Subject: quadcopter survey drone for our field teams

Hello,

We are the equipment group of a regional geological survey. Our teams map landslides and quarry faces and sample gas seeps. We need a quadcopter survey drone that they can carry to the site, and we will take 25 a year.

A flight lasts 40 minutes with our two cameras. The mapping camera is 74 x 70 x 42 mm with a 58 mm lens, 34 mm long, and weighs 350 g. The thermal camera is 45 x 45 x 40 mm and weighs 110 g. No more than a quarter of the rotors' shake may reach them. The drone must also lift a 2 kg gas instrument in their place. It runs on the packs we stock: 22.2 V, 22 Ah, 74 x 190 x 62 mm, 1.9 kg. Take-off mass stays under 8 kg, and the turning rotors stay inside a 1.3 m square.

For transport the body goes into a 500 x 450 x 350 mm case, and no loose piece is longer than 700 mm. Putting it together takes no tools, and an arm must not fit where its rotor would turn the wrong way. A motor is changed without soldering.

It lands at 0.5 m/s on stony ground, so we want 70 mm under the lens. We fly in dry weather only. Photo positions must be good to a few centimetres, and the heading must hold at full power. People work close to it, so we want a visible lock that keeps the rotors dead on the ground, and a way for the pilot to stop all four at once.

Our builder is a small drone workshop with two fitters and no budget for moulds. Parts should cost under 6,000 euros a drone, without cameras and battery.

Regards,
Equipment group

**Design reasoning**

**What has to be lifted**

I start with mass. My budget is 4.5 kg for the aircraft with its pack and 0.55 kg for the cameras and their carrier, 5.05 kg in all. Adding up the pieces in the metals chosen below gives more: about 5.7 kg, plus 0.15 kg of cable. With 2 kg in place of the cameras that makes 7.3 kg, and I size for it. Each rotor then hovers at 7.3 x 9.81 / 4 = 18 N. I want a good deal more than that for gusts, so I aim at 32 N a rotor.

The pack is given, so flight time depends on the propellers. Ideal hover power goes with one over the diameter. A 381 mm propeller would make a handier aircraft, but it needs 559 / 381 = 1.47 times the power of a 559 mm one. I take the 559 mm (22 inch) propeller. With the motors 426 mm from the centre they stand 602 mm apart, which leaves 43 mm between discs and a swept square of 602 + 559 = 1,161 mm.

At 32 N and 3,700 rpm I expect this propeller to take 0.86 N m. A direct-drive motor of 190 rpm/V gives 0.050 N m an ampere, so it draws 17 A. Its back-voltage is 3,700 / 190 = 19.5 V, and 17 A through 0.16 ohm adds 2.7 V, which uses exactly the 22.2 V. Hover at 7.3 kg takes 0.86 x 18 / 32 = 0.48 N m against 0.55 N m rated. No gearbox is needed. Two 686 bearings carry the shaft, and a clip under the lower one takes the thrust. A fresh pack can push 21.4 A, which a 40 A controller and 30 A plugs accept. But 25.2 x 21.4 = 539 W is over the motor's 500 W, so the speed cap called for below must prevent that too.

**Arms that come off**

Folding arms would keep four 559 mm propellers on a body that must enter a 500 mm case, so the blades would have to fold or come off too. Plug-in arms pack separately, and a damaged one is swapped on site. An aluminium sleeve on each tube slides 60 mm into an aluminium socket, with 0.08 mm of play. A captive 4 mm pin locks it, and a blind-mate plug connects it.

Two of the rotors turn each way. A dowel in each socket meets a slot in the sleeve before the plug touches. It lies below for anticlockwise rotors and above for clockwise ones, so a wrong arm stops short, unless it is turned over, and then its motor plainly hangs upside down.

The tube is 25 x 1.2 mm. At the sleeve's mouth full thrust bends it with 32 x 230 = 7,360 N mm. Its section modulus is 510 mm³, so the stress is 14 MPa. Stiffness sets the wall, not strength. Carbon tube and plate would be lighter, but the price aim decides for sawn aluminium tube and laser-cut aluminium sheet, and the mass as drawn allows it.

**Where the arm's moment goes**

The simple way is to let the nylon bracket under each shoulder hold the socket alone. But nylon is some forty times softer than aluminium and creeps, so the arms would droop and shake. I bond each socket into a milled aluminium root block with 1.4 mm walls, which stands between two 1.5 mm decks. At the block's outer face the moment is 32 x (426 - 122) = 9.7 N m. The decks' mid-planes are 39.5 mm apart, so each takes about 250 N in its own plane. The bracket is bonded round the same socket, but its main work is to hold the leg, the lock pin's bush and the root plate above it.

The top deck is a closed ring round the battery's opening. Slots soften it, so that the frame twists at about 28 Hz, under the rotors' 41 Hz in hover. That figure is an estimate still to be tested.

**Shells without moulds**

At 25 a year no mould pays for itself. Shells, lid, brackets, motor mounts and small housings are sintered PA12. This lets me build screw wells, bosses and ribs into 1.5 mm shells. The two long shells stand on their tails in the chamber, and the nose is a piece of its own. Brass inserts take the screws that end in nylon. The upper shell is screwed to the pillars from above and the lower one from below, so either comes off without the other, the upper one once the root plates are off. Dry-weather flying allows open air slots in belly and tail.

**Cameras, compass and legs**

The cameras hang on a plate under four silicone balls of 1.3 N/mm, 5.2 N/mm together. With 0.6 kg that gives 15 Hz, and at 41 Hz about 0.15 of the shake gets through. Two steel tethers catch the plate if the balls tear.

A compass inside the flight controller would lie close under the pack, whose current could swamp the earth's field. I put it at the top of a plug-in mast, 105 mm above the pack's top, under the satellite antenna's ground plate. The pin that locks the mast also sets the heading: 0.14 mm of play across 12 mm is 0.7° either way, and the pin's 0.04 mm of play in its 4.5 mm bush adds 0.5°. The rest of the current's effect is subtracted by means of the power board's current reading.

Four 14 mm tubes of 7075 aluminium are the legs. Each is a push fit held by one screw. They are rigid, so whether they and their nylon stubs bear a landing on one foot has to be worked out; a crash will bend them.

**Wiring, building and service**

Two 14 AWG wires and a signal lead run down each arm in a loose coil to the speed controller, which is taped to an aluminium cover under the motor. The coil gives 45 mm, so the cover comes down 40 mm and frees the motor's screws and its plug. The inner leads are plugged before the shells go on, except the key's, which is plugged in through the front bulkhead. Cameras and satellite receiver plug into keyed sockets in the belly. The receiver is an RTK type, because a plain one is only good to metres.

A pull-out key on the nose sits in the arming line. Without it the motor supply is off. The pilot's stop opens the same switch and leaves the avionics on.

The fitters bond sockets, blocks and brackets in a jig, dowel and screw them to the main deck, and hang the wired avionics deck beneath. Then come the lower shell, pillars, top deck, upper shell, root plates and legs, and after them shelf, mast and cameras. The finished arms plug in. The battery goes in under a hinged lid, and the propellers and the key come last.

**Check against the brief**

- 40 minutes with cameras: to be tested. Hover should take 20 A, so 13.3 of 22 Ah. With 2 kg it is 29 A and 19.3 Ah, which leaves little reserve.
- 2 kg payload: to be tested. 4 x 32 N is 1.8 times the weight at 7.3 kg. A more cautious lift estimate of 11.7 kg gives 1.6, and a thrust stand must settle it.
- Stocked pack: met. It passes an 80.5 x 196 mm opening.
- Under 8 kg: not settled. As drawn it is 7.3 kg, well over my own budget, and the stiffer arms and pack mounting called for below must fit into the other 0.7 kg.
- 1.3 m square: met, 1,161 mm.
- Case: met. With arms and mast off the body is 423 x 366 x 305 mm. An arm with its propeller turned along it is 594 mm.
- No tools, no wrong arm: the first is met, by pins. The second stays open: turned over, a wrong arm still locks in, and its propeller would hit the leg. One hand's dowel and slot must move off the vertical, so that the lock pin can't enter.
- Motor change without soldering: met.
- Shake at the cameras: 0.15 by calculation, to be tested.
- 70 mm under the lens: met at rest, with 82 mm. In a 0.5 m/s landing the balls give another 5 mm or so; how far the legs give is to be tested.
- Landing at 0.5 m/s: legs to be tested.
- Position and heading: to be tested, the first over surveyed points, the second with the aircraft tied down at full current. RTK needs corrections from a base station or network; the buyer must be asked which.
- Lock and stop: to be tested on each aircraft. Both act on the power board's motor switch. If that fails closed, neither the key nor the stop cuts the supply, so a way to detect it must be worked out.
- Dry weather: met. The vents also let dust in, and the motors have only shielded bearings. For quarries the vents need filters, with the cooling checked again, and the motors sealed bearings.
- 6,000 euros: not costed; the parts list must be priced before release. Aluminium for carbon, sintering without moulds and bought motors and plugs serve it.

One weakness I can't accept, since a cracked arm could bring the aircraft down on people: I estimate the arms' lowest mode at about 63 Hz. Full throttle is 62 Hz, and 69 Hz on a fresh pack, so it passes through that mode. Hover stays clear. Before release the arms must be stiffened and the rotors' top speed capped, so that neither the rotors' turning nor the blades' two beats a turn meets that mode in flight. As drawn, this is missed.

Neither remedy is enough alone. A cap 15% under the mode, at 3,200 rpm, leaves 32 x (3,200 / 3,700)² = 24 N a rotor, only 1.3 times the weight with 2 kg. The tube by itself has 3 x 69,000 x 6,370 / 230³ = 108 N/mm, which with 0.31 kg at its end makes 94 Hz. So over half of the give lies in the root, the decks and the nylon mount, and even a rigid tube would bring the mode only to about 85 Hz. The blades beat at 82 Hz in hover with the cameras and at 124 Hz at full throttle. Tube, root, mount and cap have to be worked out together, from the lowest speed that the rotors fall to in flight up to the highest.

The pack may also sway at 46 to 58 Hz on its deck, and hover with 2 kg is at 46 Hz. Before release it must be held more stiffly, with its sway and the frame's twist both clear of the rotors' speeds. This is missed too. The top deck's opening passes 3 mm from the pack's sides, near its mid-height, and could steady it through pads. But pads would also tie the ring to the pack, and may lift the frame's 28 Hz toward hover, so their stiffness has to be worked out for pack and frame together. None of these changes is in the model yet: it still has the arms, pack mounting and frame described above, and no cap on the rotors' speed. The first aircraft gets a vibration run, with nobody near, before it flies.

design.py (build123d, millimetres) builds the pieces and their assembly, and ends with product, the parts list, where each made piece names the folder of its shop programs. Part 1 of 4:

FILE: design.py
"""Survey quadcopter: four direct-drive rotors on plug-in arms round a sintered nylon fuselage."""
import functools
import math

from build123d import *


# The airframe's datum is the middle of the motor square, level with the arm axes; +y is the nose.
ARM_Z = 246
MOTOR_R = 426
# Each arm: heading, hand (1 where its own +y faces the nearer end), splay of its leg, blade angle, sense of rotation.
FRONT_SPLAY, REAR_SPLAY = 30, 24
ARMS = {1: (45, 1, FRONT_SPLAY, 135, 1), 2: (-45, -1, REAR_SPLAY, 43.5, -1),
        3: (225, 1, REAR_SPLAY, 112.5, 1), 4: (135, -1, FRONT_SPLAY, 58.5, -1)}

# Fuselage
WALL, SEAM = 1.5, 0.4
TOP, SILL, WING_TOP, SPLIT, WING_KNEE, WING_BOTTOM, BELLY = 52, 27, 25, -20, -22, -35, -60
HULL_CORNERS = (6, 12, 60, 40, 14, 8)
HULL_ROWS = {  # height: the right half's corners from tail to nose
    BELLY: ((22, -150), (33, -142), (38, -120), (38, 120), (31, 148), (19, 166)),
    -14: ((24, -177), (37, -170), (45, -122), (45, 128), (38, 168), (21, 206)),
    8: ((25, -190), (38, -183), (45, -122), (45, 128), (39, 176), (22, 230)),
    30: ((23, -190), (35, -175), (45, -122), (45, 128), (39, 176), (22, 233)),
    TOP: ((20, -184), (31, -166), (41, -122), (41, 128), (35.5, 176), (20, 232))}
TOP_R, BELLY_R, WING_R, WING_TUCK = 4, 5, 6, 8
WING_CORNERS = ((60, 19, 20), (89.5, 51, 3), (78, 115, 3), (34, 163, 3))
KNEE_CORNERS = (*WING_CORNERS[:-1], (34, 154, 3))
WELL_X, WELL_PITCH, WELL_D, WELL_Z = 47.5, 106, 12, 21
BELLY_SCREW_Z = -25.5
CREASE_Y, CREASE_X, CREASE_DEPTH = 118, 53, 0.6
WELLS = [(x, y) for x in (-WELL_X, WELL_X) for y in (-WELL_PITCH, 0, WELL_PITCH)]
NOSE_Y, SCOOP_FLOOR, SCOOP_SLOPE = 171.5, 45, 4
SCOOP = ((-25, 160, 0), (25, 160, 0), (7, 213, 8), (-7, 213, 8))
NOSE_SCREWS = [(x, 177) for x in (-11.5, 11.5)]
BULKHEAD_Y = NOSE_Y - SEAM / 2 - 0.1
BULKHEAD_SCREWS = [(x, -8) for x in (-28, 28)]  # x and z
KEY_Y, KEY_D, KEY_HOLE, KEY_OUT = 189, 13, 10, 20
FLAG, FLAG_Y, FLAG_Z, FLAG_FOLD = (10, 18, 2), -17, 10.5, -14.7  # about the key's axis; the lid's edge passes under the flag
DRAIN_AT, DRAIN_D = (0, 205), 3

# Lid, hinge and tail hatch
HINGE_Y, HINGE_R, HINGE_GAP, HINGE_PIN, HINGE_PIN_L = 164.5, 5.5, 6.5, 3, 60
HINGE_Z = TOP - HINGE_R
LID_FRONT, LID_REAR = HINGE_Y - HINGE_GAP, -107
LID_SWING = round(2 * math.degrees(math.atan(HINGE_GAP / HINGE_R)), 1)
LEAF_X, LEAF_W, LEAF_SCREW_Y, LEAF_STEP = 20.5, 10, 149, 1
LEAF_T, LEAF_PAD_W, LEAF_PAD_H = 6, 14, 13.5
PIN_LOCK_L, DRIFT_D = 5, 2  # the set screw that keeps the hinge pin, and the hole to drive it out by
FRICTION_RING, FRICTION_GROOVE = (5, 1.5), (2.3, 4.3, 0.8)  # O-ring's bore and cord; its groove's radii and depth
GRIP_Y, GRIP_L, LID_BEVEL = 28, 88, 0.7
LID_RIB, LID_BEAM, LID_BEAM_L, LID_RAKE = 7.5, 9, 14, 1.2
STAY_X, STAY_Y, STAY_Z, STAY_LUG, STAY_EYE, STAY_TURN = 35.5, 112.5, 43, (22.5, 26.8), 3, 151.5
TONGUE_W, TONGUE_Y = 39, -101
HATCH_T, RELIEF_Y, PIP_AT, PIP_D = 3, -166, (-22, -155), 3
HATCH = ((22, -181, 6), (29, -165.5, 2), (50, -165.5, 0), (50, -124.5, 0), (34, -124.5, 3), (33, -110.5, 10),
         (TONGUE_W / 2, -109, 1), (TONGUE_W / 2, TONGUE_Y, 2))
SERVICE, SERVICE_Y = (46, 26, 5), -157
HATCH_SCREWS = [(x, -175.5) for x in (-17.5, 17.5)]
CATCH_SCREWS = [(x, -136.5) for x in (-17.5, 17.5)]
CATCH_T, CATCH_W, CATCH_Y, CATCH_Z, CATCH_SET = 1.5, 32, -101.5, 29.2, 1
BEAD_Y, BEAD_H, CATCH_BITE, CATCH_PRELOAD, BEAD_ANGLE = -96.7, 2.7, 2, 0.3, 60
BEAD_SLOPE = math.tan(math.radians(BEAD_ANGLE))

DECK_T, BAY_T, SPACER_L, SPACER_AF = 1.5, 1, 30, 5.5
DECK_Z = SPLIT - DECK_T
BAY_Z = DECK_Z - SPACER_L
TOP_DECK_Z, BATTERY_WINDOW, DECK_INSET = 18, (80.5, 196, 5), 3
MAIN_DECK_END, MAIN_DECK_TIPS = (42, 120, 10), ((26, -145, 8), (24, 159, 8))
TOP_DECK_ENDS = ((50, -122, 12), (50, 133, 12))
WAIST_SLOT_X, WAIST_SLOT, SLOT_END_D, END_SLOTS_Y, END_SLOT = 51.5, (50, 1.5), 6, (-106, 118), (72, 7)
PILLAR_L = TOP_DECK_Z - SPLIT
TRAY_SCREWS = [(x, y) for x in (-30, 30) for y in (-50, 66)]
TAIL_SPACERS = [(x, -102) for x in (-28, 28)]
WIRE_WAY, WIRE_WAY_D = (90, 1), 16  # in the arm's frame

# Arm roots, in the arm's frame: x outward from the datum, y toward the nearer end of the fuselage
ROOT = ((83, -24, 6), (199, -17, 16), (199, 12, 16), (126, 33, 8), (83, 15, 10))
ROOT_SCREWS = ((88.5, -18), (89, 7), (126, 27))
PLATE_T, PLATE_KNEE, PLATE_DROP = 3, 125, 5
PLATE_SKIN, PLATE_RIM, PLATE_PAD_D = 1.6, 2.6, 10
RIB_TAIL, RIB_FROM, RIB_TO, RIB_H, BUTTON_D = 95, 108.5, 190, 3, 9
BRACKET_SCREWS, NUT_SCREW = ROOT_SCREWS[::2], ROOT_SCREWS[1]
# The root block, a closed aluminium box between the decks with a post at each corner
BOX_POSTS = ((119, 17.5), (101, 34), (79, 16), (66, 2), (77, -8.5), (119, -14.5))
BOX_WALL, BOX_POST_D, BOX_FILLET, BOX_HOLE_L, BOX_COLLAR_D, BOX_COLLAR_TO = 1.4, 6, 4.5, 7, 34, 136
BOX_FRONT, BOX_BACK = BOX_POSTS[0][0] + BOX_POST_D / 2, BOX_POSTS[0][0] - BOX_POST_D / 2
ROOT_DOWELS, ROOT_DOWEL_DEPTH = [(BOX_POSTS[0][0], y) for y in (-9, 9)], 5
DOWEL_SLOT = (4, 3.05)  # in the main deck, for each block's second dowel
SEAT_WINDOW = ((94, -19, 2), (135, -19, 0), (135, 21, 0), (112, 21, 6), (94, 11, 4))  # in the shell under the root plate
DECK_TONGUE = ((95, -19, 0), (123.5, -19, 3), (123.5, 19, 0), (95, 19, 0))
FLOOR_T, FLOOR_SINK, POST_D, BARREL_D = 3, 1, 8, 35
GUSSETS, GUSSET_T, GUSSET_H, LIP = (124, 160, 176), 1.6, 18, 1.6
SOCKET_FROM, SOCKET_TO, SOCKET_OD, SOCKET_ID = 118, 180, 31, 28
SLEEVE_FROM, SLEEVE_PLAY, SLEEVE_FLANGE, SLEEVE_BORE, OVERRUN = 120, 0.08, 2, 22, 0.3
SLEEVE_NOSE, SLEEVE_NOSE_D = 14, 27  # it backs the tube under the root plate's tip
KEY_W, KEY_L, DOWEL_X, DOWEL_D, DOWEL_L, DOWEL_TIP = 3.6, 14, 131, 3, 6, 11.2
TUBE_FROM, TUBE_TO, TUBE_D = 136, 391, 25
TUBE_WALL = 1.2
GLUE, TURNED_GLUE, SLIP = 0.4, 0.2, 0.25  # play of a bonded seat, sintered and turned, and of a sintered push fit
PLUG_W, PLUG_H, PLUG_L, PLUG_NOSE, PLUG_POLES, PLUG_KEY, PLUG_LEAD = 8, 16, 16, 8, 4.5, 2, 1
EAR_X, EAR_Y, EAR_T, FLOAT, SHOULDER_D, SHOULDER_L = 114, 8.5, 2, 0.7, 4, 2.2  # the receptacle's float mount
LUG_T, LUG_H = 3.5, 9  # the block's lugs for it
SET_SCREW_X, SET_SCREW_R, SET_SCREW_L = 128, 13.7, 6
PIN_X, PIN_D, PIN_SEAT, PIN_BUSH_D, PIN_BUSH_L, PIN_REACH, PIN_TRAVEL = 155, 4, 16.5, 8, 4.5, 39, 35
MAST_PIN_SEAT, MAST_PIN_REACH, MAST_PIN_TRAVEL, PIN_PLAY = 7.5, 19, 15, 0.04

PIN_EYE = PIN_SEAT + PIN_BUSH_L + 5
# Each pin's pull cord, about the datum: the far end of its loop, and the two ends of its tag. The front ones hang down
PULLS = {1: ((90, 130, -24), (89, 130, -38), (89, 130, -63)), 2: ((73, -131, 11), (61, -142, 20), (53, -166, 17)),
         3: ((-102, -149, -4), (-104, -159, -7), (-108, -180, -14)), 4: ((-90, 130, -24), (-89, 130, -38), (-89, 130, -63))}
MAST_PULL, KEY_PULL = (-69, 31, -31), (0, 225, TOP + 3)

# Legs
LEG_D, LEG_L, LEG_GRIP, FOOT_R = 14, 234, 40, 9
LEG_WALL = 0.8  # drawn 7075 pole tube
LEG_HOLE_Z, LEG_SCREW_R, FOOT_GRIP, FOOT_SINK = 222, 13, 0.4, 2  # the leg ends below its foot's centre
LEG_SCREW_Z = LEG_HOLE_Z - FOOT_SINK
FEET = {FRONT_SPLAY: (255, 9), REAR_SPLAY: (240, 13)}
LEG_ROOTS = {FRONT_SPLAY: (143, 8), REAR_SPLAY: (148, 13)}

# Motor mount, about the motor's axis
PAD_Z, PAD_T, MOUNT_BOTTOM = 1, 3.5, -17
BACKING_W, BACKING_T, PAD_VENT_R, PAD_VENT_D, PAD_PILOT = 25, 1.5, 20.5, 6, (12.8, 10.4, 1.2)
SPRING_WASHER, SPRING_WASHER_H = (7, 3.2, 0.6), 0.65  # DIN 6796 for M3, and its height as tightened
MOUNT = ((-35, 14, 1), (-30, 15, 4), (-21, 22, 8), (44, 19, 5))
COLLAR_D, COLLAR_L, SPIGOT_L, SPIGOT_BORE, SPIGOT_WALL = 29, 5.5, 53, 12, 1.6
TUBE_SCREWS = (346, 384)
BLOCK_R, BLOCK_TOP, VENT_R = 35, 4.5, 31.5
NOTCH_W, NOTCH_L = 13, 3
TUB_FROM, TUB_TO, TUB_W, KEEL_W = -21, 33.5, 34, 39
COVER_T, COVER_X, COVER_L, COVER_W = 1, 3, 63, 35
ESC, ESC_X, ESC_Y = (34, 18, 6.5), -2.5, -6.5
PHASE_D, PHASE_PITCH, PHASE_X, PHASE_Y, PHASE_Z, PHASE_TURN = 2.7, 3.2, -17, 10.4, -13.4, 16  # the motor's leads
PHASE_PLUG, PHASE_PLUG_X, PHASE_SLOT = (11, 11.8, 5.2), 4, (12.6, 6)  # MR30
COVER_SCREWS = ((-24.7, 9), (19, -1))
COIL_FROM, COIL_TO, COIL_R = 182, 312, 8  # the slack of the leads in the tube
LIGHT, LIGHT_Z, LIGHT_WAY = (6, 26, 7), -3, 4

# Motor and propeller
MOTOR_D, MOTOR_H, MOTOR_PCD, SHAFT_D, PILOT_D = 55.6, 24, 25, 6, 4
STATOR_D, STATOR_BORE, STATOR_Z, STATOR_H, SLOTS, POLES = 50, 26, 8, 9, 24, 28
BEARING_D, BEARING_W, BEARING_Z = 13, 5, (2, 11)  # 686
MOTOR_SCREWS = [(MOTOR_PCD / 2 * math.cos(math.radians(a)), MOTOR_PCD / 2 * math.sin(math.radians(a))) for a in range(45, 360, 90)]
PROP_D, PROP_PITCH, HUB_D, HUB_T, PROP_SCREW_PITCH, CONING = 559, 168, 27, 6, 12, 7
BLADE = (  # radius, leading edge, trailing edge, thickness, share of the full twist, fullness of the section
    (2, 13, -13, 5.6, 0, 1), (16, 12.8, -12.5, 5.6, 0, 1), (30, 12.6, -11.5, 5.4, 0, 0.9), (45, 14, -13, 5, 0.3, 0.55),
    (60, 16.5, -19, 4.6, 0.62, 0.2), (76, 19, -27.5, 4.3, 0.88, 0), (92, 20.5, -31.5, 4.1, 1, 0), (110, 21, -29, 3.8, 1, 0),
    (135, 21.5, -24.5, 3.4, 1, 0), (165, 22, -19.5, 3, 1, 0), (195, 22, -14.5, 2.6, 1, 0), (225, 22, -9.5, 2.2, 1, 0),
    (250, 22, -5, 1.9, 1, 0), (263, 20.5, -3, 1.7, 1, 0), (272, 15.5, -1.5, 1.4, 1, 0), (277, 9, -1, 1.1, 1, 0),
    (PROP_D / 2, 2.5, -0.5, 0.8, 1, 0))
CAP_D, CAP_T, CAP_WINDOW_R, CAP_WINDOW_W, CAP_WINDOW_ARC, CAP_EDGE = 23, 2.5, 7, 4, 64, 0.4
PROP_SCREWS = [(x, 0) for x in (-PROP_SCREW_PITCH / 2, PROP_SCREW_PITCH / 2)]

# Mast and its shelf
MAST_X, MAST_D, MAST_WALL, MAST_FOOT, MAST_TOP = -88, 12, 1, -50, 149
SHELF_X, SHELF_L, SHELF_W, SHELF_TOP, SHELF_LID_T = -79.5, 65, 58, -56, 4
SHELF_H = 27  # room for the antenna lead to turn over the receiver
SHELF_SCREWS = [(SHELF_X + i * (SHELF_L / 2 - 4), j * (SHELF_W / 2 - 4)) for i in (-1, 1) for j in (-1, 1)]
STEP_TOP, STEP_D, MAST_PIN_Z = -24, 17, -33
SHELF_MOUNTS = [(x, y) for x in (-28, 28) for y in (-15.5, 15.5)]
SHELF_FOOT_T, SHELF_FOOT_W, SHELF_FOOT_END, SHELF_SIDE, SHELF_BACK, DRIVER_D = 10, 41, 34, 2, 7, 4.5
# The mast's keyed hybrid plug and jack: one coaxial contact for the antenna and four poles for the compass
HYBRID_D, HYBRID_L, HYBRID_TAIL, HYBRID_POST, HYBRID_FLAT, HYBRID_MATE, HYBRID_PLAY, HYBRID_LEAD, BUNG_L = 9, 4.5, 6.3, 7.4, 2.7, 4, 0.06, 0.5, 8
MAST_BORE, JACK_D, JACK_FLANGE, JACK_FLOAT, JACK_SEAT, JACK_GROOVE, CLIP_T = 12.1, 6, 9, 0.5, -56.2, 5, 0.7
JACK_FLANGE_T, JACK_LUGS = 1.2, (2, 3.5)  # the widths of its two lugs
FERRULE_D, FERRULE_L, COAX_D, BUS_D, TAIL_X = 4.8, 4, 1.8, 2, 1.1  # both leads leave plug and jack side by side
GROUND_Z, GROUND_T, GROUND_W, GROUND_R = 157, 1, 64, 9
GROUND_SCREWS, HEAD_T, HEAD_SILL = [(x, 0) for x in (-13, 13)], 3, 2
ANTENNA, ANTENNA_Y = (38, 40, 14), 3
STRIP, STRIP_Y = (40, 9, 3), -25
COMPASS, COMPASS_Y, COMPASS_SEAT, COMPASS_LEAD_X = (22, 15, 6), -17, 6.5, 2  # in the mast's head, under the ground plate

# Battery, boards and payload
BATTERY, BATTERY_Y, BATTERY_PLAY, TRAY_T, TRAY_SINK = (74, 190, 62), 7, 1.2, 2, 0.3
RIM_H, FLARE_H, FLARE, RIM_LIP = 4, 6, 2.2, 0.9
MAT, MAT_X = (12, 160, 1), 28
BATTERY_Z = TRAY_T + MAT[2]
STRAP_Y, STRAP_W, STRAP_T, STRAP_LAP = (-26, 26), 16, 2, 60
STRAP_SLOT = (STRAP_W + 4, STRAP_T + 0.6)
STRAP_SLOTS = [(side * (BATTERY[0] + STRAP_T) / 2, y) for side in (-1, 1) for y in STRAP_Y]
XT90_Y, XT90, XT90_SCREWS, XT90_POLES, XT90_GRIP, XT90_FLANGE = 146, (22, 11), (-15, 15), 5.5, 0.04, 5
BOARD, BOARD_Y, BOARD_T, BOARD_R, STANDOFF_L = (66, 100), 8, 1.6, 3, 8
BOARD_Z = BAY_Z - BAY_T + STANDOFF_L
BOARD_SCREWS = [(x, y) for x in (-22.5, 22.5) for y in (-22.5, 22.5)]
PAD_X, PLUS_PAD_Y, MINUS_PAD_Y, PAD_HOLE = 27.5, 12.5, 33, 3.2
TERMINAL_X, TERMINAL_Y, TERMINAL_HOLE = 7, 50, 4.3
PLUGS = {"autopilot": (-1.25, -36), "mapping": (15, -35), "thermal": (19, 52), "key": (-15.5, -35)}
AUTOPILOT, AUTOPILOT_Y, FOAM = (44, 80, 13), -98, (12, 12, 3)
TOP_PORTS, FRONT_PORTS, PORT_Z, PORT_DEPTH = (-84, -95, -105), {"receiver": -17, "rtk": -12, "thermal": 3, "mapping": 11}, 4, 3
RADIO, RADIO_Y = (52, 28, 12), -127
RECEIVER, RECEIVER_AT = (18, 30, 6), (-21, 91)
CONTROL_WHIPS, TELEMETRY_WHIP, CONTROL_WHIP_L, TELEMETRY_WHIP_L = [(-26, 120), (-27.5, -114)], (27.5, -114), 60, 86
WHIP_THREAD, WHIP_BASE_D, WHIP_STUD = 6, 8, 7
RTK, RTK_PORT, RTK_PORT_AT = (43, 40, 6), (6, 5, 4.5), (9, -14)
BUS_PORT, BUS_PORT_AT = (6, 8, RTK_PORT[2]), (4.5, -5.5)
DAMPERS, DAMPER_D, DAMPER_H = [(x, y) for x in (-30, 30) for y in (-30, 30)], 16, 20
TETHERS, TETHER_HOLE, TETHER_SEAT, TETHER_BIGHT = [(-29, -44), (29, 44)], 3.4, BELLY + 4, 15
STOP_D, STOP_T, STOP_SLEEVE, STOP_L = 8, 1, 3, 3.5
PAYLOAD_Z, PAYLOAD_T, CARRIER_T, THUMB_Y = BELLY - DAMPER_H, 2, 5, (-82, 97)
MAPPING, MAPPING_Y, THERMAL, THERMAL_Y = (74, 70, 42), -23, (45, 45, 40), 51
CAMERA_SCREWS = [(x, MAPPING_Y + 12) for x in (-18, 18)] + [(x, THERMAL_Y - 8) for x in (-14, 14)]
RADIO_WAY, WAY_D = (0, TOP_PORTS[-1]), 12
BELLY_SOCKETS, BELLY_SOCKET, BELLY_SOCKET_H, BELLY_PLUG_H = {"mapping": (13, -36), "thermal": (15, 68), "rtk": (-9, 0)}, (12, 6), 12.5, 6
USB_AT, USB, USB_PORT_Y = (28.5, -90), (5, 11), -68
LINK, LINK_H, LINK_STROKE, LINK_SEAT, PEG_D, PEG_H = (6, 12), 9, 1, 3, 6, 6
LINKS = {"mapping": (-17, -68), "thermal": (-17, 83)}
PEGS = [(17, -84), (17, 99)]
GROMMET_LIP, GROMMET_T = 1.5, 1.2

# Fasteners
M3, M3_CLOSE, M3_CLEAR, M3_INSERT, M25_CLEAR, M25_INSERT, M3_CSK, CLINCH_M3, CLINCH_M4 = 3, 3.2, 3.4, 4, 2.9, 3.5, 6.72, 4.2, 5.4
M3_CORE, M4, M4_INSERT = 2.5, 4, 5
UP, DOWN = (Align.CENTER, Align.CENTER, Align.MIN), (Align.CENTER, Align.CENTER, Align.MAX)


def bend(before, corner, after, radius):
    """Where an arc of that radius leaves and rejoins the two sides of a corner, and its middle."""
    back, on = (before - corner).normalized(), (after - corner).normalized()
    half = math.radians(back.get_angle(on)) / 2
    reach = radius / math.tan(half)
    return corner + back * reach, corner + (back + on).normalized() * (radius / math.sin(half) - radius), corner + on * reach


def outline(corners, z=0):
    """A face through corners (x, y, radius), anticlockwise, at height z."""
    points = [Vector(x, y, z) for x, y, _ in corners]
    turns = [bend(points[k - 1], p, points[(k + 1) % len(points)], corners[k][2]) if corners[k][2] else (p, p, p) for k, p in enumerate(points)]
    edges = []
    for turn, following, corner in zip(turns, turns[1:] + turns[:1], corners):
        if corner[2]:
            edges.append(Edge.make_three_point_arc(*turn))
        edges.append(Edge.make_line(turn[2], following[0]))
    return Face(Wire(edges))


def inset(corners, by):
    """The same corners with every side moved inward."""
    moved = []
    for (ax, ay, _), (x, y, r), (bx, by_, _) in zip(corners[-1:] + corners[:-1], corners, corners[1:] + corners[:1]):
        into, out = Vector(x - ax, y - ay).normalized(), Vector(bx - x, by_ - y).normalized()
        shift = Vector(-into.Y - out.Y, into.X + out.X) * (by / (1 + into.dot(out)))
        moved.append((x + shift.X, y + shift.Y, r and max(r - math.copysign(1, into.cross(out).Z) * by, 0.5)))
    return moved


def both_sides(right):
    return [*right, *((-x, y, r) for x, y, r in right[::-1])]


def both_ends(front):
    return [*((x, -y, r) for x, y, r in front[::-1]), *front]


def turned(x, y, angle):
    c, s = math.cos(math.radians(angle)), math.sin(math.radians(angle))
    return x * c - y * s, x * s + y * c


def on_arm(corners, arm):
    """Corners in an arm's frame, in the airframe's."""
    heading, hand = ARMS[arm][:2]
    return [(*turned(x, y * hand, heading), r) for x, y, r in corners[::hand]]


def off_arm(corners):
    return [(*turned(x, y, -ARMS[1][0]), r) for x, y, r in corners]


def at_height(places, z):
    return [(x, y, z) for x, y in places]


WING, KNEE = both_sides(both_ends(WING_CORNERS)), both_sides(both_ends(KNEE_CORNERS))
ROOT_HOLES, BRACKET_HOLES, NUT_HOLES, BOX_HOLES, DOWEL_HOLES, WIRE_WAYS = (
    [turned(x, y * hand, heading) for heading, hand, *_ in ARMS.values() for x, y in places]
    for places in (ROOT_SCREWS, BRACKET_SCREWS, [NUT_SCREW], BOX_POSTS, ROOT_DOWELS, [WIRE_WAY]))


def leg_frame(splay):
    """The centre of a foot in its arm's frame, with z up the leg."""
    return Location((*FEET[splay], FOOT_R - ARM_Z), (0, -splay, 0))


# ---------------------------------------------------------------- fuselage

@functools.cache
def hull(wall=0):
    """The long body, or with a wall the room in it."""
    with BuildPart() as body:
        loft([outline(inset(both_sides([(*corner, r) for corner, r in zip(row, HULL_CORNERS)]), wall * (1.3 if z < 0 else 1.05)),
                      min(max(z, BELLY + wall), TOP - wall)) for z, row in HULL_ROWS.items()], ruled=True)
        fillet(body.faces().sort_by(Axis.Z)[-1].edges(), TOP_R - wall)
        fillet(body.faces().sort_by(Axis.Z)[0].edges(), BELLY_R - wall)
    return body.part


@functools.cache
def wings(wall=0):
    """The four shoulders, or with a wall the room in them."""
    with BuildPart() as body:
        brim = outline(inset(WING, wall), WING_TOP - WING_R - 0.5)
        extrude(brim, WING_R + 0.5 - wall, dir=(0, 0, 1))
        fillet(body.faces().sort_by(Axis.Z)[-1].edges(), WING_R - wall)
        loft([brim, outline(inset(KNEE, wall), WING_KNEE), outline(inset(KNEE, WING_TUCK + wall * 0.6), WING_BOTTOM + wall)], ruled=True)
    return body.part


@functools.cache
def skin():
    with BuildPart() as shell:
        add(hull())
        add(wings())
        add(hull(WALL), mode=Mode.SUBTRACT)
        add(wings(WALL), mode=Mode.SUBTRACT)
    return shell.part


def slab(y0, y1, z0, z1, width=300, x=0):
    return Solid.make_box(width, y1 - y0, z1 - z0, Plane((x - width / 2, y0, z0)))


def prism(corners, z0, z1):
    return Solid.extrude(outline(corners, z0), (0, 0, z1 - z0))


def make_upper_shell():
    bar = (LID_FRONT + 1, NOSE_Y - SEAM / 2)
    tail_y, ledge = LID_REAR - SEAM * 2, TOP - HATCH_T
    recess = WING_TOP - PLATE_T
    with BuildPart() as shell:
        add(skin() & slab(-250, bar[1], SPLIT, 60))
        add(slab(tail_y, bar[0], SILL, 60), mode=Mode.SUBTRACT)
        # Seats of the root plates, and the openings for the brackets under them
        add([prism(on_arm(inset(ROOT, -2), arm), TOP_DECK_Z + DECK_T, WING_TOP - 1) & wings(WALL / 2) for arm in ARMS])
        add([prism(on_arm(inset(ROOT, by), arm), z0, z1) for arm in ARMS
             for by, z0, z1 in ((-SEAM, recess, WING_TOP + 1), (SEAM, SPLIT - 1, TOP_DECK_Z + DECK_T))], mode=Mode.SUBTRACT)
        with Locations(at_height(ROOT_HOLES, recess)):
            Hole(M3_CLEAR / 2, PLATE_T + 1)
        add([prism(on_arm(SEAT_WINDOW, arm), TOP_DECK_Z, WING_TOP) for arm in ARMS], mode=Mode.SUBTRACT)
        with Locations(at_height(BOX_HOLES, TOP_DECK_Z)):  # room for the heads of the root blocks' screws
            Cylinder(BOX_POST_D / 2 + SEAM, recess - TOP_DECK_Z, align=UP, mode=Mode.SUBTRACT)
        # Screw wells, which stand on the top deck
        with Locations(at_height(WELLS, TOP_DECK_Z + DECK_T)):
            Cylinder(WELL_D / 2 + 1.5, WING_TOP - 0.5 - TOP_DECK_Z - DECK_T, align=UP)
        with BuildSketch(Plane.XY.offset(STAY_LUG[0])):  # lugs of the lid's stays
            for side in (-1, 1):
                SlotCenterPoint((side * (STAY_X + 5), STAY_Y - 2.5), (side * STAY_X, STAY_Y), 10)
            Rectangle(2 * WELL_X - 7, 300, mode=Mode.INTERSECT)
            with Locations((-STAY_X, STAY_Y), (STAY_X, STAY_Y)):
                Circle(STAY_EYE / 2, mode=Mode.SUBTRACT)
        extrude(amount=STAY_LUG[1] - STAY_LUG[0])
        with Locations(at_height(WELLS, WELL_Z)):
            Cone(WELL_D / 2 - 0.5, WELL_D / 2 + 0.1, SILL + 0.5 - WELL_Z, align=UP, mode=Mode.SUBTRACT)
            Hole(M3_CLEAR / 2, 2)
        # Creases that run out across the front shoulders
        for side in (-1, 1):
            for x, depth in ((WELL_X - 2.3, CREASE_DEPTH), (CREASE_X, 0.05)):
                with BuildSketch(Plane.YZ.offset(side * x)):
                    Polygon((CREASE_Y, WING_TOP + 0.2), (CREASE_Y, WING_TOP - depth), (CREASE_Y + 4, WING_TOP + 0.2), align=None)
            loft(ruled=True, mode=Mode.SUBTRACT)
        # Front bulkhead with the hinge bar and the tab for the nose
        add(hull(WALL / 2) & slab(bar[1] - WALL, BULKHEAD_Y, SPLIT + 0.1, TOP))
        add(hull(WALL / 2) & slab(bar[0] + 0.1, BULKHEAD_Y, HINGE_Z - HINGE_R, TOP))
        with BuildSketch(Plane.YZ):
            with Locations((HINGE_Y, HINGE_Z)):
                Rectangle(HINGE_R + 1, HINGE_R + 1, align=(Align.MAX, Align.MIN))
                Circle(HINGE_R, mode=Mode.SUBTRACT)
        extrude(amount=50, both=True, mode=Mode.SUBTRACT)
        with Locations([(x, HINGE_Y, TOP + 1) for x in (-LEAF_X, LEAF_X)]):
            Box(LEAF_W + 2 * SEAM, 16, 2 * HINGE_R + 2, align=DOWN, mode=Mode.SUBTRACT)
        for d, x in ((DRIFT_D, -WELL_X), (HINGE_PIN + 0.3, -HINGE_PIN_L / 2), (M4_INSERT, HINGE_PIN_L / 2 - 0.5)):
            with Locations(along_x(x, HINGE_Y, HINGE_Z)):
                Cylinder(d / 2, WELL_X - x, align=UP, mode=Mode.SUBTRACT)
        with BuildSketch(Plane.XZ.offset(-NOSE_Y)):
            with Locations((0, 14)):
                RectangleRounded(40, 42, 8)
            with Locations(BULKHEAD_SCREWS):
                Circle(M3_CLEAR / 2)
        extrude(amount=5, mode=Mode.SUBTRACT)
        with BuildSketch(Plane.XY.offset(SCOOP_FLOOR - WALL)):
            with Locations((0, NOSE_Y + 3)):
                RectangleRounded(30, 13, 2)
        extrude(amount=-6.5)
        with Locations(at_height(NOSE_SCREWS, SCOOP_FLOOR - WALL)):
            Hole(M25_INSERT / 2, 7)
        # Ledge of the tail hatch, with its service opening and the seat of the catch
        add(hull(WALL / 2) & slab(-200, tail_y - 0.1, ledge - WALL, TOP))
        add(slab(CATCH_SCREWS[0][1] - 7, tail_y - 0.1, ledge - CATCH_T - WALL, ledge, 47))
        with Locations(at_height(HATCH_SCREWS + CATCH_SCREWS, ledge)):
            Cylinder(4, 9, align=DOWN)
        add(prism(inset(both_sides(HATCH), -SEAM), ledge, 60), mode=Mode.SUBTRACT)
        add(slab(CATCH_SCREWS[0][1] - 4.5 - CATCH_SET, LID_REAR, ledge - CATCH_T, ledge + 0.1, 44), mode=Mode.SUBTRACT)
        with BuildSketch(Plane.XY.offset(ledge)):
            with Locations((0, SERVICE_Y)):
                RectangleRounded(*SERVICE)
        extrude(amount=-6, mode=Mode.SUBTRACT)
        with Locations(at_height(HATCH_SCREWS, ledge)):
            Hole(M3_INSERT / 2, 7.5)
        with Locations(at_height(CATCH_SCREWS, ledge)):
            Hole(M25_INSERT / 2, 7.5)
        # Air outlets at the tail's corners
        with BuildSketch(Plane.XZ.offset(176)):
            with Locations((-29, 12), (29, 12)):
                SlotOverall(10, 3)
        extrude(amount=20, mode=Mode.SUBTRACT)
    return shell.part


def make_lower_shell():
    """It comes off by its six screws, with the mast shelf and the payload plate on it: no lead or stud ties it to the decks."""
    floor, bay = BELLY + WALL, BAY_Z - BAY_T - 0.5
    with BuildPart() as shell:
        add(skin() & slab(-250, 250, BELLY - 1, SPLIT))
        add([wings(WALL / 2) & Solid.make_cylinder(5, DECK_Z - WING_BOTTOM, Plane(place)) for place in at_height(WELLS, WING_BOTTOM)])
        with Locations([Location((x, y, WING_BOTTOM - 1), (180, 0, 0)) for x, y in WELLS]):
            CounterBoreHole(M3_CLEAR / 2, 3.2, BELLY_SCREW_Z - WING_BOTTOM + 1, SPLIT - WING_BOTTOM + 1)
        add([prism(on_arm(inset(DECK_TONGUE, -SEAM), arm), DECK_Z - SEAM, SPLIT + 1) for arm in ARMS], mode=Mode.SUBTRACT)
        # Bosses of the dampers, the shelf and the tethers, tied into the side walls
        add([hull(WALL / 2) & slab(y - 11, y + 11, floor - 0.5, TETHER_SEAT, 22, x + math.copysign(4, x)) for x, y in TETHERS])
        add([hull(WALL / 2) & slab(y - 4, y + 4, floor - 0.5, bay, 16, x + math.copysign(4, x)) for x, y in DAMPERS + SHELF_MOUNTS])
        add([hull(WALL / 2) & slab(y - 1, y + 1, floor - 0.5, bay) for _, y in SHELF_MOUNTS[:2]])
        with Locations(at_height(DAMPERS + SHELF_MOUNTS, bay)):
            Hole(M3_INSERT / 2, 10)
        # Openings for the sockets, antennas and tethers, and the air inlet
        with BuildSketch(Plane.XY.offset(BELLY - 1)):
            with Locations(*BELLY_SOCKETS.values()):
                RectangleRounded(BELLY_SOCKET[0] + 2, BELLY_SOCKET[1] + 2, 1)
            with Locations(USB_AT):
                RectangleRounded(USB[0] + 2, USB[1] + 2, 1)
            with Locations(*CONTROL_WHIPS, TELEMETRY_WHIP):
                Circle(WHIP_BASE_D / 2 + 1)
            with Locations(TETHERS):
                Circle(TETHER_HOLE / 2)
            with Locations((0, 128)), GridLocations(8, 0, 5, 1):
                SlotOverall(22, 3, rotation=90)
        extrude(amount=TETHER_SEAT - BELLY + 1, mode=Mode.SUBTRACT)
    return shell.part


def make_nose_cover():
    back = NOSE_Y + SEAM / 2
    with BuildPart() as nose:
        add(hull())
        add(hull(WALL), mode=Mode.SUBTRACT)
        add(hull(WALL / 2) & Solid.make_loft([outline(inset(SCOOP, SCOOP_SLOPE - WALL), SCOOP_FLOOR - WALL).outer_wire(),
                                              outline(inset(SCOOP, -WALL - 0.5), TOP).outer_wire()], ruled=True))
        for x, z in BULKHEAD_SCREWS:
            add(hull(WALL / 2) & slab(back, back + 8, z - 1.5, z + 1.5, 14, x + math.copysign(9, x)))
        add(slab(back, 250, SPLIT, 60), mode=Mode.INTERSECT)
        with Locations([Location((x, BULKHEAD_Y, z), (-90, 0, 0)) for x, z in BULKHEAD_SCREWS]):
            Cylinder(4, 9, align=UP)
        loft([outline(inset(SCOOP, SCOOP_SLOPE), SCOOP_FLOOR), outline(inset(SCOOP, -0.5), TOP + 1)], ruled=True, mode=Mode.SUBTRACT)
        with Locations([Location((x, BULKHEAD_Y, z), (90, 0, 0)) for x, z in BULKHEAD_SCREWS]):
            Hole(M3_INSERT / 2, 7)
        with Locations(at_height(NOSE_SCREWS, SCOOP_FLOOR)):
            Hole(M25_CLEAR / 2, WALL + 1)
        with Locations((0, KEY_Y, SCOOP_FLOOR)):
            Hole((KEY_HOLE + GLUE) / 2, WALL + 1)
        with Locations((*DRAIN_AT, SCOOP_FLOOR + 1)):
            Hole(DRAIN_D / 2, WALL + 2)
    return nose.part


def make_lid():
    seat, beam, crest = TOP - LEAF_T, LID_FRONT - LID_BEAM_L, BEAD_Y - BEAD_H
    ramp = CATCH_Z - (CATCH_BITE - CATCH_PRELOAD) * BEAD_SLOPE
    leaves = [(x, LEAF_SCREW_Y) for x in (-LEAF_X, LEAF_X)]
    with BuildPart() as lid:
        add(hull())
        add(hull(WALL), mode=Mode.SUBTRACT)
        # Cross beams at the hinge leaves, the stays and the catch, and two ribs with the stays' eyes
        add([hull(WALL / 2) & slab(y0, y1, TOP - depth, TOP)
             for y0, y1, depth in ((beam, LID_FRONT + 1, LID_BEAM), (STAY_Y - 6.5, STAY_Y - 3, LID_RIB), (BEAD_Y, BEAD_Y + 4, LID_RIB))])
        with BuildSketch(Plane.YZ.offset(-LEAF_X), Plane.YZ.offset(LEAF_X)):
            Polygon((STAY_Y - 5, TOP - 0.5), (STAY_Y - 5, TOP - LID_RIB - 0.5), (beam + 1, TOP - LID_RIB - 0.5), (beam + 1, TOP - 0.5), align=None)
            with Locations((STAY_Y, STAY_Z)):
                Circle(1.5 * STAY_EYE)
                Circle(STAY_EYE / 2, mode=Mode.SUBTRACT)
        extrude(amount=LEAF_W / 4, both=True)
        add(slab(beam + 2, LID_FRONT - 2, SILL, TOP - WALL, 2 * LEAF_X - LEAF_PAD_W), mode=Mode.SUBTRACT)
        add([slab(beam - 2, LID_FRONT + 1, TOP - LEAF_PAD_H, TOP - 0.5, LEAF_PAD_W, x) for x, _ in leaves])
        # The tab whose bead goes under the catch: 60 degrees from level going out, 63 going in
        with BuildSketch(Plane.YZ):
            Polygon((BEAD_Y, ramp + BEAD_H * BEAD_SLOPE), (crest, ramp), (crest, ramp - 0.7), (crest + 2.5, ramp - 5.7), (BEAD_Y + 2.5, ramp - 5.7),
                    (BEAD_Y + 5, TOP - 1), (BEAD_Y, TOP - 1), align=None)
        extrude(amount=CATCH_W / 2, both=True)
        # The rear edge is raked, to swing clear of the tail, and bevelled, as is its notch for the hatch's tongue
        with BuildSketch(Plane.YZ):
            Polygon((LID_REAR + LID_BEVEL + 1, TOP + 1), (-250, TOP + 1), (-250, BELLY - 1), (LID_REAR + LID_RAKE, BELLY - 1), (LID_REAR + LID_RAKE, SILL),
                    (LID_REAR, HINGE_Z), (LID_REAR, TOP - LID_BEVEL), align=None)
        extrude(amount=60, both=True, mode=Mode.SUBTRACT)
        add(slab(LID_FRONT, 250, BELLY - 1, 60), mode=Mode.SUBTRACT)
        add(slab(-250, 250, BELLY - 1, SILL) - slab(LID_REAR, BEAD_Y + 6, 0, SILL + 1, CATCH_W + 2), mode=Mode.SUBTRACT)
        loft([outline(inset(both_sides(HATCH), -SEAM - flare), z) for z, flare in ((TOP - HATCH_T, 0), (TOP - LID_BEVEL, 0), (TOP + 0.1, LID_BEVEL + 0.1))],
             ruled=True, mode=Mode.SUBTRACT)
        with BuildSketch(Plane.XY.offset(seat)):
            with Locations([(x, y + 6) for x, y in leaves]):
                SlotOverall(23 + 2 * SEAM, LEAF_W + 2 * SEAM, rotation=90)
        extrude(amount=LEAF_T + 1, mode=Mode.SUBTRACT)
        with Locations(at_height(leaves, seat)):
            Hole(M3_INSERT / 2, 6.5)
        # Finger flats along both edges
        for side in (-1, 1):
            with BuildSketch(Plane((side * 40.1, GRIP_Y, TOP - 2), x_dir=(0, side, 0), z_dir=(-side * 0.64, 0, 0.77))):
                Polygon((-GRIP_L / 2 + 4, 0), (GRIP_L / 2 - 4, 0), (GRIP_L / 2 + 4, -2), (-GRIP_L / 2 - 4, -2), align=None)
            extrude(amount=6, both=True, mode=Mode.SUBTRACT)
    return lid.part


def make_hinge_leaf():
    """About the hinge's axis. Its half of the brake's moment, 175 N mm, bends the tongue to 4.2 MPa, and to 6.4 beside the screw."""
    reach = HINGE_Y - LEAF_SCREW_Y
    with BuildPart() as leaf:
        Cylinder(HINGE_R, LEAF_W, rotation=(0, 90, 0))
        with BuildSketch(Plane.XY.offset(HINGE_R)):
            Rectangle(LEAF_W, reach, align=(Align.CENTER, Align.MAX))
            with Locations((0, -reach)):
                Circle(LEAF_W / 2)
        extrude(amount=-LEAF_T)
        Cylinder(HINGE_PIN / 2 + 0.15, LEAF_W, rotation=(0, 90, 0), mode=Mode.SUBTRACT)
        with Locations((0, -HINGE_GAP, HINGE_R)):
            Box(LEAF_W, reach, LEAF_STEP, align=(Align.CENTER, Align.MAX, Align.MAX), mode=Mode.SUBTRACT)
        fillet(leaf.edges().filter_by(Axis.X).sort_by_distance((0, -HINGE_GAP, HINGE_R - LEAF_STEP))[0], 0.8)
        with Locations((0, -reach, HINGE_R)):
            Hole(M3_CLEAR / 2)
        # Grooves of the two O-rings that brake the lid
        inner, outer, depth = FRICTION_GROOVE
        with BuildSketch(Plane.YZ.offset(-LEAF_W / 2), Plane.YZ.offset(LEAF_W / 2 - depth)):
            Circle(outer)
            Circle(inner, mode=Mode.SUBTRACT)
        extrude(amount=depth, mode=Mode.SUBTRACT)
    return leaf.part


def make_tail_hatch():
    with BuildPart() as hatch:
        add(hull() & prism(both_sides(HATCH), TOP - HATCH_T, 60))
        # The U-shaped relief rises out of the face toward the tail
        for z, width, length, radius, back in ((TOP - 0.5, 33, 22, 5, 0), (TOP + 1.8, 28, 6, 2.8, 2)):
            with BuildSketch(Plane.XY.offset(z)):
                with Locations((0, RELIEF_Y + back)):
                    RectangleRounded(width, length, radius, align=(Align.CENTER, Align.MIN))
        loft(ruled=True)
        with Locations((*PIP_AT, TOP - 0.5)):
            Cone(PIP_D / 2 + 0.3, PIP_D / 2 - 0.5, 1.1, align=UP)
        with BuildSketch(Plane.XY.offset(TOP - HATCH_T)):  # hollow over the service opening
            with Locations((0, SERVICE_Y)):
                RectangleRounded(*SERVICE)
        extrude(amount=HATCH_T - WALL, mode=Mode.SUBTRACT)
        with Locations(at_height(HATCH_SCREWS, TOP)):
            CounterSinkHole(M3_CLEAR / 2, M3_CSK / 2, counter_sink_angle=90)
        with Locations(at_height(CATCH_SCREWS, TOP)):
            CounterBoreHole(M25_CLEAR / 2, 2.6, 1.4)
    return hatch.part

def make_lid_catch():
    """A leaf of 3.2 N/mm, drawn free: the lid lets go at 11 N. Its slots set the bite."""
    top, y0, back = TOP - HATCH_T, CATCH_SCREWS[0][1], CATCH_Y - CATCH_T
    nose = BEAD_Y - BEAD_H + CATCH_BITE
    heel = nose - 4 / BEAD_SLOPE
    with BuildPart() as catch:
        with BuildSketch(Plane.YZ):
            Polygon((y0, top), (y0, top - CATCH_T), (back - 1, top - CATCH_T), (back, top - CATCH_T - 1), (back, CATCH_Z + 6.3), (nose - 1.7, CATCH_Z + 0.2),
                    (heel - 1.3, CATCH_Z - 3.25), (heel, CATCH_Z - 4), (nose, CATCH_Z), (nose, CATCH_Z + 0.8), (CATCH_Y, CATCH_Z + 6.8), (CATCH_Y, top), align=None)
        extrude(amount=CATCH_W / 2, both=True)
        with BuildSketch(Plane.XY.offset(top)):
            with Locations((0, y0)):
                RectangleRounded(43, 8, 2)
        extrude(amount=-CATCH_T)
        with BuildSketch(Plane.XY.offset(top)):
            with Locations(CATCH_SCREWS):
                SlotCenterToCenter(2 * CATCH_SET, M25_CLEAR, rotation=90)
        extrude(amount=-CATCH_T, mode=Mode.SUBTRACT)
    return catch.part


# ---------------------------------------------------------------- decks and what they carry

def deck_plan(corners):
    """A deck's outline, with a tongue under or over each root block."""
    with BuildSketch() as plan:
        add(outline(inset(both_sides(corners), DECK_INSET)))
        add([outline(on_arm(DECK_TONGUE, arm)) for arm in ARMS])
    return plan.sketch


def make_main_deck():
    tail, nose = MAIN_DECK_TIPS
    with BuildPart() as deck:
        with BuildSketch():
            add(deck_plan((tail, *both_ends((*KNEE_CORNERS[:-1], MAIN_DECK_END)), nose)))
            # The power board comes out through its window
            with Locations((0, BOARD_Y)):
                RectangleRounded(BOARD[0] + 2, BOARD[1] + 2, BOARD_R + 1, mode=Mode.SUBTRACT)
            for y, width, length in ((-81, 36, 26), (-126, 34, 20), (74, 36, 17), (123, 44, 24)):
                with Locations((0, y)):
                    RectangleRounded(width, length, 8, mode=Mode.SUBTRACT)
            with Locations(STRAP_SLOTS):
                SlotOverall(*STRAP_SLOT, rotation=90, mode=Mode.SUBTRACT)
            with Locations(WIRE_WAYS):
                Circle(WIRE_WAY_D / 2, mode=Mode.SUBTRACT)
            # A reamed hole places each root block, and a slot that points at it sets the block's angle
            with Locations(DOWEL_HOLES[::2]):
                Circle(DOWEL_D / 2, mode=Mode.SUBTRACT)
            with Locations([Location(place, heading) for place, (heading, *_) in zip(DOWEL_HOLES[1::2], ARMS.values())]):
                SlotOverall(*DOWEL_SLOT, rotation=90, mode=Mode.SUBTRACT)
            with Locations(RADIO_WAY):
                Circle(WAY_D / 2, mode=Mode.SUBTRACT)
            with Locations((0, XT90_Y)):
                RectangleRounded(XT90[0] + 0.6, XT90[1] + 0.6, 1, mode=Mode.SUBTRACT)
            with Locations(BOX_HOLES + BRACKET_HOLES + WELLS + TRAY_SCREWS + TAIL_SPACERS + [(x, XT90_Y) for x in XT90_SCREWS]):
                Circle(M3_CLEAR / 2, mode=Mode.SUBTRACT)
        extrude(amount=DECK_T)
    return deck.part


def make_avionics_deck():
    """It is the ground plane of the three whips."""
    corners = ((-25, -139, 5), (25, -139, 5), (35.5, -108, 10), (35.5, 110, 6), (-19, 110, 3), (-19, 127, 5), (-32.5, 127, 5), (-35.5, 108, 10), (-35.5, -108, 10))
    with BuildPart() as deck:
        with BuildSketch():
            add(outline(corners))
            for x, y, width, length in ((0, -98, 40, 42), (12, 3, 18, 36), (10, 91, 36, 26), (-9, 49, 24, 38), (17, 44, 16, 26), (-12, -46, 18, 28), (10, -55, 16, 18)):
                with Locations((x, y)):
                    RectangleRounded(width, length, 5, mode=Mode.SUBTRACT)
            with Locations(*BELLY_SOCKETS.values()):
                RectangleRounded(BELLY_SOCKET[0] + GLUE, BELLY_SOCKET[1] + GLUE, 0.6, mode=Mode.SUBTRACT)
            with Locations(USB_AT):
                RectangleRounded(USB[0] + GLUE, USB[1] + GLUE, 0.6, mode=Mode.SUBTRACT)
            with Locations(*CONTROL_WHIPS, TELEMETRY_WHIP):
                Circle(WHIP_THREAD / 2 + 0.15, mode=Mode.SUBTRACT)
            with Locations(TRAY_SCREWS + TAIL_SPACERS):
                Circle(M3_CLEAR / 2, mode=Mode.SUBTRACT)
            with Locations(BOARD_SCREWS):
                Circle(CLINCH_M3 / 2, mode=Mode.SUBTRACT)
        extrude(amount=BAY_T)
    return deck.part


def make_top_deck():
    """A closed ring round the battery over all four root blocks: with the main deck it takes the arms' moments. Its slots keep the frame's twist well below the rotors' speed."""
    tail, nose = TOP_DECK_ENDS
    with BuildPart() as deck:
        with BuildSketch():
            add(deck_plan((tail, *both_ends(KNEE_CORNERS[:-1]), nose)))
            with Locations((0, BATTERY_Y)):
                RectangleRounded(*BATTERY_WINDOW, mode=Mode.SUBTRACT)
            with Locations((-WAIST_SLOT_X, 0), (WAIST_SLOT_X, 0)):
                Rectangle(*WAIST_SLOT, rotation=90, mode=Mode.SUBTRACT)
            with GridLocations(2 * WAIST_SLOT_X - WAIST_SLOT[1] + SLOT_END_D, WAIST_SLOT[0], 2, 2):
                Circle(SLOT_END_D / 2, mode=Mode.SUBTRACT)
            with Locations([(0, y) for y in END_SLOTS_Y]):
                SlotOverall(*END_SLOT, mode=Mode.SUBTRACT)
            with Locations(BOX_HOLES + BRACKET_HOLES + WELLS):
                Circle(M3_CLEAR / 2, mode=Mode.SUBTRACT)
            with Locations(NUT_HOLES):
                Circle(CLINCH_M3 / 2, mode=Mode.SUBTRACT)
        extrude(amount=DECK_T)
    return deck.part


def make_battery_tray():
    """Its rims flare, so that a pack that has passed the top deck slides home; the straps pass it and go round the main deck."""
    width, length = BATTERY[0] + BATTERY_PLAY, BATTERY[1] + BATTERY_PLAY
    knee, top = TRAY_T + RIM_H, TRAY_T + RIM_H + FLARE_H
    with BuildPart() as tray:
        for bottom, wall, lip, radius, mode in ((0, TRAY_T, RIM_LIP, 2, Mode.ADD), (TRAY_T, 0, 0, 0.3, Mode.SUBTRACT)):
            for z, out in ((bottom, wall), (knee, wall), (top, lip + FLARE)):
                with BuildSketch(Plane.XY.offset(z)):
                    with Locations((0, BATTERY_Y)):
                        RectangleRounded(width + 2 * out, length + 2 * out, radius)
            loft(ruled=True, mode=mode)
        with Locations((0, BATTERY_Y, TRAY_T)):
            Box(width + 20, length - 50, top, align=UP, mode=Mode.SUBTRACT)
            Box(width - 30, length + 20, top, align=UP, mode=Mode.SUBTRACT)
        with BuildSketch():
            for y, span in ((-60, 44), (0, 28), (54, 32), (87, 24)):
                with Locations((0, y)):
                    RectangleRounded(46, span, 5)
            with Locations([(x + math.copysign(1, x), y) for x, y in STRAP_SLOTS]):
                Rectangle(STRAP_SLOT[1] + 2, STRAP_SLOT[0])
        extrude(amount=TRAY_T, mode=Mode.SUBTRACT)
        with Locations(at_height(TRAY_SCREWS, TRAY_T)):  # the heads lie sunk, under the pack's mats
            CounterSinkHole(M3_CLOSE / 2, M3_CSK / 2 + TRAY_SINK, counter_sink_angle=90)
    return tray.part


def make_battery_mat():
    with BuildPart() as mat:
        with BuildSketch():
            RectangleRounded(*MAT[:2], 3)
        extrude(amount=MAT[2])
    return mat.part


def make_power_board():
    with BuildPart() as board:
        with BuildSketch():
            with Locations((0, BOARD_Y)):
                RectangleRounded(*BOARD, BOARD_R)
            with Locations(BOARD_SCREWS):
                Circle(1.6, mode=Mode.SUBTRACT)
            with Locations([(x, TERMINAL_Y) for x in (-TERMINAL_X, TERMINAL_X)]):
                Circle(TERMINAL_HOLE / 2, mode=Mode.SUBTRACT)
            for y in (PLUS_PAD_Y, MINUS_PAD_Y):
                with GridLocations(2 * PAD_X, 2 * y, 2, 2):
                    Circle(PAD_HOLE / 2, mode=Mode.SUBTRACT)
        extrude(amount=BOARD_T)
    return board.part


def make_foam_pad():
    with BuildPart() as pad:
        with BuildSketch():
            RectangleRounded(*FOAM[:2], 2)
        extrude(amount=FOAM[2])
    return pad.part


def make_payload_plate():
    corners = ((25, THUMB_Y[0] - 9, 6), (37, -36, 8), (37, 36, 8), (25, THUMB_Y[1] + 9, 6))
    with BuildPart() as plate:
        with BuildSketch():
            add(outline(both_sides(corners)))
            for x, y, width, length in ((0, 7, 42, 106), (2, -63, 22, 20), (2, 78, 22, 22)):
                with Locations((x, y)):
                    RectangleRounded(width, length, 8, mode=Mode.SUBTRACT)
            with Locations(TETHERS):
                Circle(TETHER_HOLE / 2, mode=Mode.SUBTRACT)
            with Locations(DAMPERS):
                Circle(M3_CLEAR / 2, mode=Mode.SUBTRACT)
            with Locations(*LINKS.values()):
                RectangleRounded(LINK[0] + 1, LINK[1] + 1, 0.6, mode=Mode.SUBTRACT)
            with Locations(PEGS):
                Circle((PEG_D + GLUE) / 2, mode=Mode.SUBTRACT)
            with Locations([(0, y) for y in THUMB_Y]):
                Circle(CLINCH_M4 / 2, mode=Mode.SUBTRACT)
        extrude(amount=PAYLOAD_T)
    return plate.part


def make_camera_carrier():
    """Its top face is z = 0. Turned end for end it stands on its pegs, and the thumb screws don't reach their nuts."""
    with BuildPart() as carrier:
        with BuildSketch():
            with Locations((0, sum(THUMB_Y) / 2)):
                RectangleRounded(48, THUMB_Y[1] - THUMB_Y[0] + 18, 4)
            for y, length in ((-44, 52), (15, 40), (69, 36)):
                with Locations((0, y)):
                    RectangleRounded(20, length, 5, mode=Mode.SUBTRACT)
            with Locations(*LINKS.values()):
                Rectangle(LINK[0] - 2, LINK[1] - 4, mode=Mode.SUBTRACT)
        extrude(amount=-CARRIER_T)
        with Locations(*LINKS.values()):
            Box(LINK[0] + GLUE, LINK[1] + GLUE, LINK_SEAT, align=DOWN, mode=Mode.SUBTRACT)
        with Locations(PEGS):
            Cylinder(PEG_D / 2, PEG_H, align=UP)
        chamfer(carrier.edges().group_by(Axis.Z)[-1], 1)
        with Locations(CAMERA_SCREWS):
            CounterSinkHole(M3_CLEAR / 2, M3_CSK / 2, counter_sink_angle=90)
        with Locations([(0, y) for y in THUMB_Y]):
            Hole(2.25)
    return carrier.part


# ---------------------------------------------------------------- arm roots and legs

def make_root_plate(hand=1):
    tip = ROOT[1][0]
    top = lambda x: WING_TOP - PLATE_DROP * (x - PLATE_KNEE) / (tip - PLATE_KNEE)
    with BuildPart() as plate:
        extrude(outline(ROOT, TOP_DECK_Z), WING_TOP - TOP_DECK_Z, dir=(0, 0, 1))
        with BuildSketch(Plane.XZ):
            Polygon((PLATE_KNEE, WING_TOP), (tip + 2, top(tip + 2)), (tip + 2, WING_TOP + 1), (PLATE_KNEE, WING_TOP + 1), align=None)
        extrude(amount=40, both=True, mode=Mode.SUBTRACT)
        chamfer([e for e in plate.edges() if e.bounding_box().min.Z > TOP_DECK_Z + 1 and abs(e.center().X - PLATE_KNEE) > 0.01], 0.6)
        add(prism(off_arm(inset(WING, -SEAM)), TOP_DECK_Z - 1, WING_TOP - PLATE_T), mode=Mode.SUBTRACT)
        # Hollow below, but for its rim and the pads of its screws
        with BuildSketch(Plane.XY.offset(TOP_DECK_Z)):
            add(outline(inset(ROOT, PLATE_RIM)))
            with Locations(*ROOT_SCREWS):
                Circle(PLATE_PAD_D / 2, mode=Mode.SUBTRACT)
        room = extrude(amount=WING_TOP - TOP_DECK_Z, mode=Mode.PRIVATE)
        with BuildSketch(Plane.XZ):
            Polygon((0, TOP_DECK_Z), (SOCKET_TO - 4, TOP_DECK_Z), (SOCKET_TO - 4, top(SOCKET_TO - 4) - PLATE_SKIN),
                    (PLATE_KNEE, WING_TOP - PLATE_SKIN), (0, WING_TOP - PLATE_SKIN), align=None)
        add(room & extrude(amount=40, both=True, mode=Mode.PRIVATE), mode=Mode.SUBTRACT)
        for x, foot, crest in ((RIB_TAIL, 1, WING_TOP + 0.1), (RIB_FROM, 3.2, WING_TOP + RIB_H - 1), (PLATE_KNEE, 3.2, WING_TOP + RIB_H - 0.5), (RIB_TO, 1, top(RIB_TO) + 0.1)):
            with BuildSketch(Plane.YZ.offset(x)):
                Polygon((-foot, min(top(x), WING_TOP) - 1), (foot, min(top(x), WING_TOP) - 1), (0.5, crest), (-0.5, crest), align=None)
        loft(ruled=True)
        with Locations((RIB_FROM, 0, WING_TOP - 0.5)):
            Cone(BUTTON_D / 2 + 0.5, BUTTON_D / 2 - 0.5, RIB_H, align=UP)
        with Locations(at_height(ROOT_SCREWS, WING_TOP)):
            CounterSinkHole(M3_CLEAR / 2, M3_CSK / 2, counter_sink_angle=90)
    return plate.part if hand > 0 else mirror(plate.part, Plane.XZ)


def make_root_plate_a():
    return make_root_plate(1)


def make_root_plate_b():
    return make_root_plate(-1)


def along_x(x, y=0, z=0):
    return Location((x, y, z), (0, 90, 0))


def along_y(x, y, z):
    return Location((x, y, z), (-90, 0, 0))


BOX = inset([(x, y, 0) for x, y in BOX_POSTS], -BOX_POST_D / 2)


def box_plan():
    """The root block from above, without its collar."""
    return outline([(x, y, BOX_POST_D / 2 * (x < BOX_BACK)) for x, y, _ in BOX])


def box_room(front):
    """The room in it, which ends at x = front."""
    with BuildSketch() as room:
        add(outline(inset(BOX, BOX_WALL)))
        with Locations(*BOX_POSTS[1:-1]):
            Circle(BOX_POST_D / 2, mode=Mode.SUBTRACT)
        with Locations((front, 0)):
            Rectangle(20, 100, align=(Align.MIN, Align.CENTER), mode=Mode.SUBTRACT)
        fillet(room.vertices(), BOX_FILLET)
    return room.face()


def root_block(hand):
    """It takes the arm's moment from the bonded socket into both decks, metal on metal. The dowel that keys the arm lies below for an anticlockwise rotor, above for a clockwise one."""
    with BuildPart() as block:
        with BuildSketch(Plane.XY.offset(SPLIT)):
            add(box_plan())
        extrude(amount=PILLAR_L)
        for z, depth, front in ((SPLIT, -LUG_H / 2 - SPLIT, BOX_BACK), (-LUG_H / 2, LUG_H, EAR_X - LUG_T), (LUG_H / 2, TOP_DECK_Z - LUG_H / 2, BOX_BACK)):
            with BuildSketch(Plane.XY.offset(z)):
                add(box_room(front))
            extrude(amount=depth, mode=Mode.SUBTRACT)
        with Locations(along_x(BOX_FRONT)):
            Cylinder(BOX_COLLAR_D / 2, BOX_COLLAR_TO - BOX_FRONT, align=UP)
        with Locations(along_x(BOX_COLLAR_TO)):
            CounterSinkHole(BOX_BORE / 2, BOX_BORE / 2 + LEAD_IN, BOX_COLLAR_TO - SOCKET_FROM, 90)
            Hole(SOCKET_ID / 2, BOX_COLLAR_TO - EAR_X)
        # The receptacle floats on two lugs, and comes out through the socket
        with Locations(along_x(EAR_X)):
            Box(2 * LUG_H, PLUG_WAY, LUG_T + 1, align=DOWN, mode=Mode.SUBTRACT)
        with Locations([along_x(EAR_X, y) for y in (-EAR_Y, EAR_Y)]):
            Hole(M3 / 2, LUG_T + 1)
        with Locations(at_height(BOX_POSTS, TOP_DECK_Z) + [Location((x, y, SPLIT), (180, 0, 0)) for x, y in BOX_POSTS]):
            Hole(M3 / 2, BOX_HOLE_L)
        with Locations(at_height(BOX_POSTS[1:-1], TOP_DECK_Z)):
            Hole(M3_CORE / 2)
        with Locations(at_height(ROOT_DOWELS, SPLIT)):
            Cylinder(DOWEL_D / 2, ROOT_DOWEL_DEPTH, align=UP, mode=Mode.SUBTRACT)
        with Locations((DOWEL_X, 0, 0)):
            Cylinder(DOWEL_HOLE / 2, BOX_COLLAR_D, align=DOWN if hand > 0 else UP, mode=Mode.SUBTRACT)
    return block.part if hand > 0 else mirror(block.part, Plane.XZ)


def make_root_block_a():
    return root_block(1)


def make_root_block_b():
    return root_block(-1)
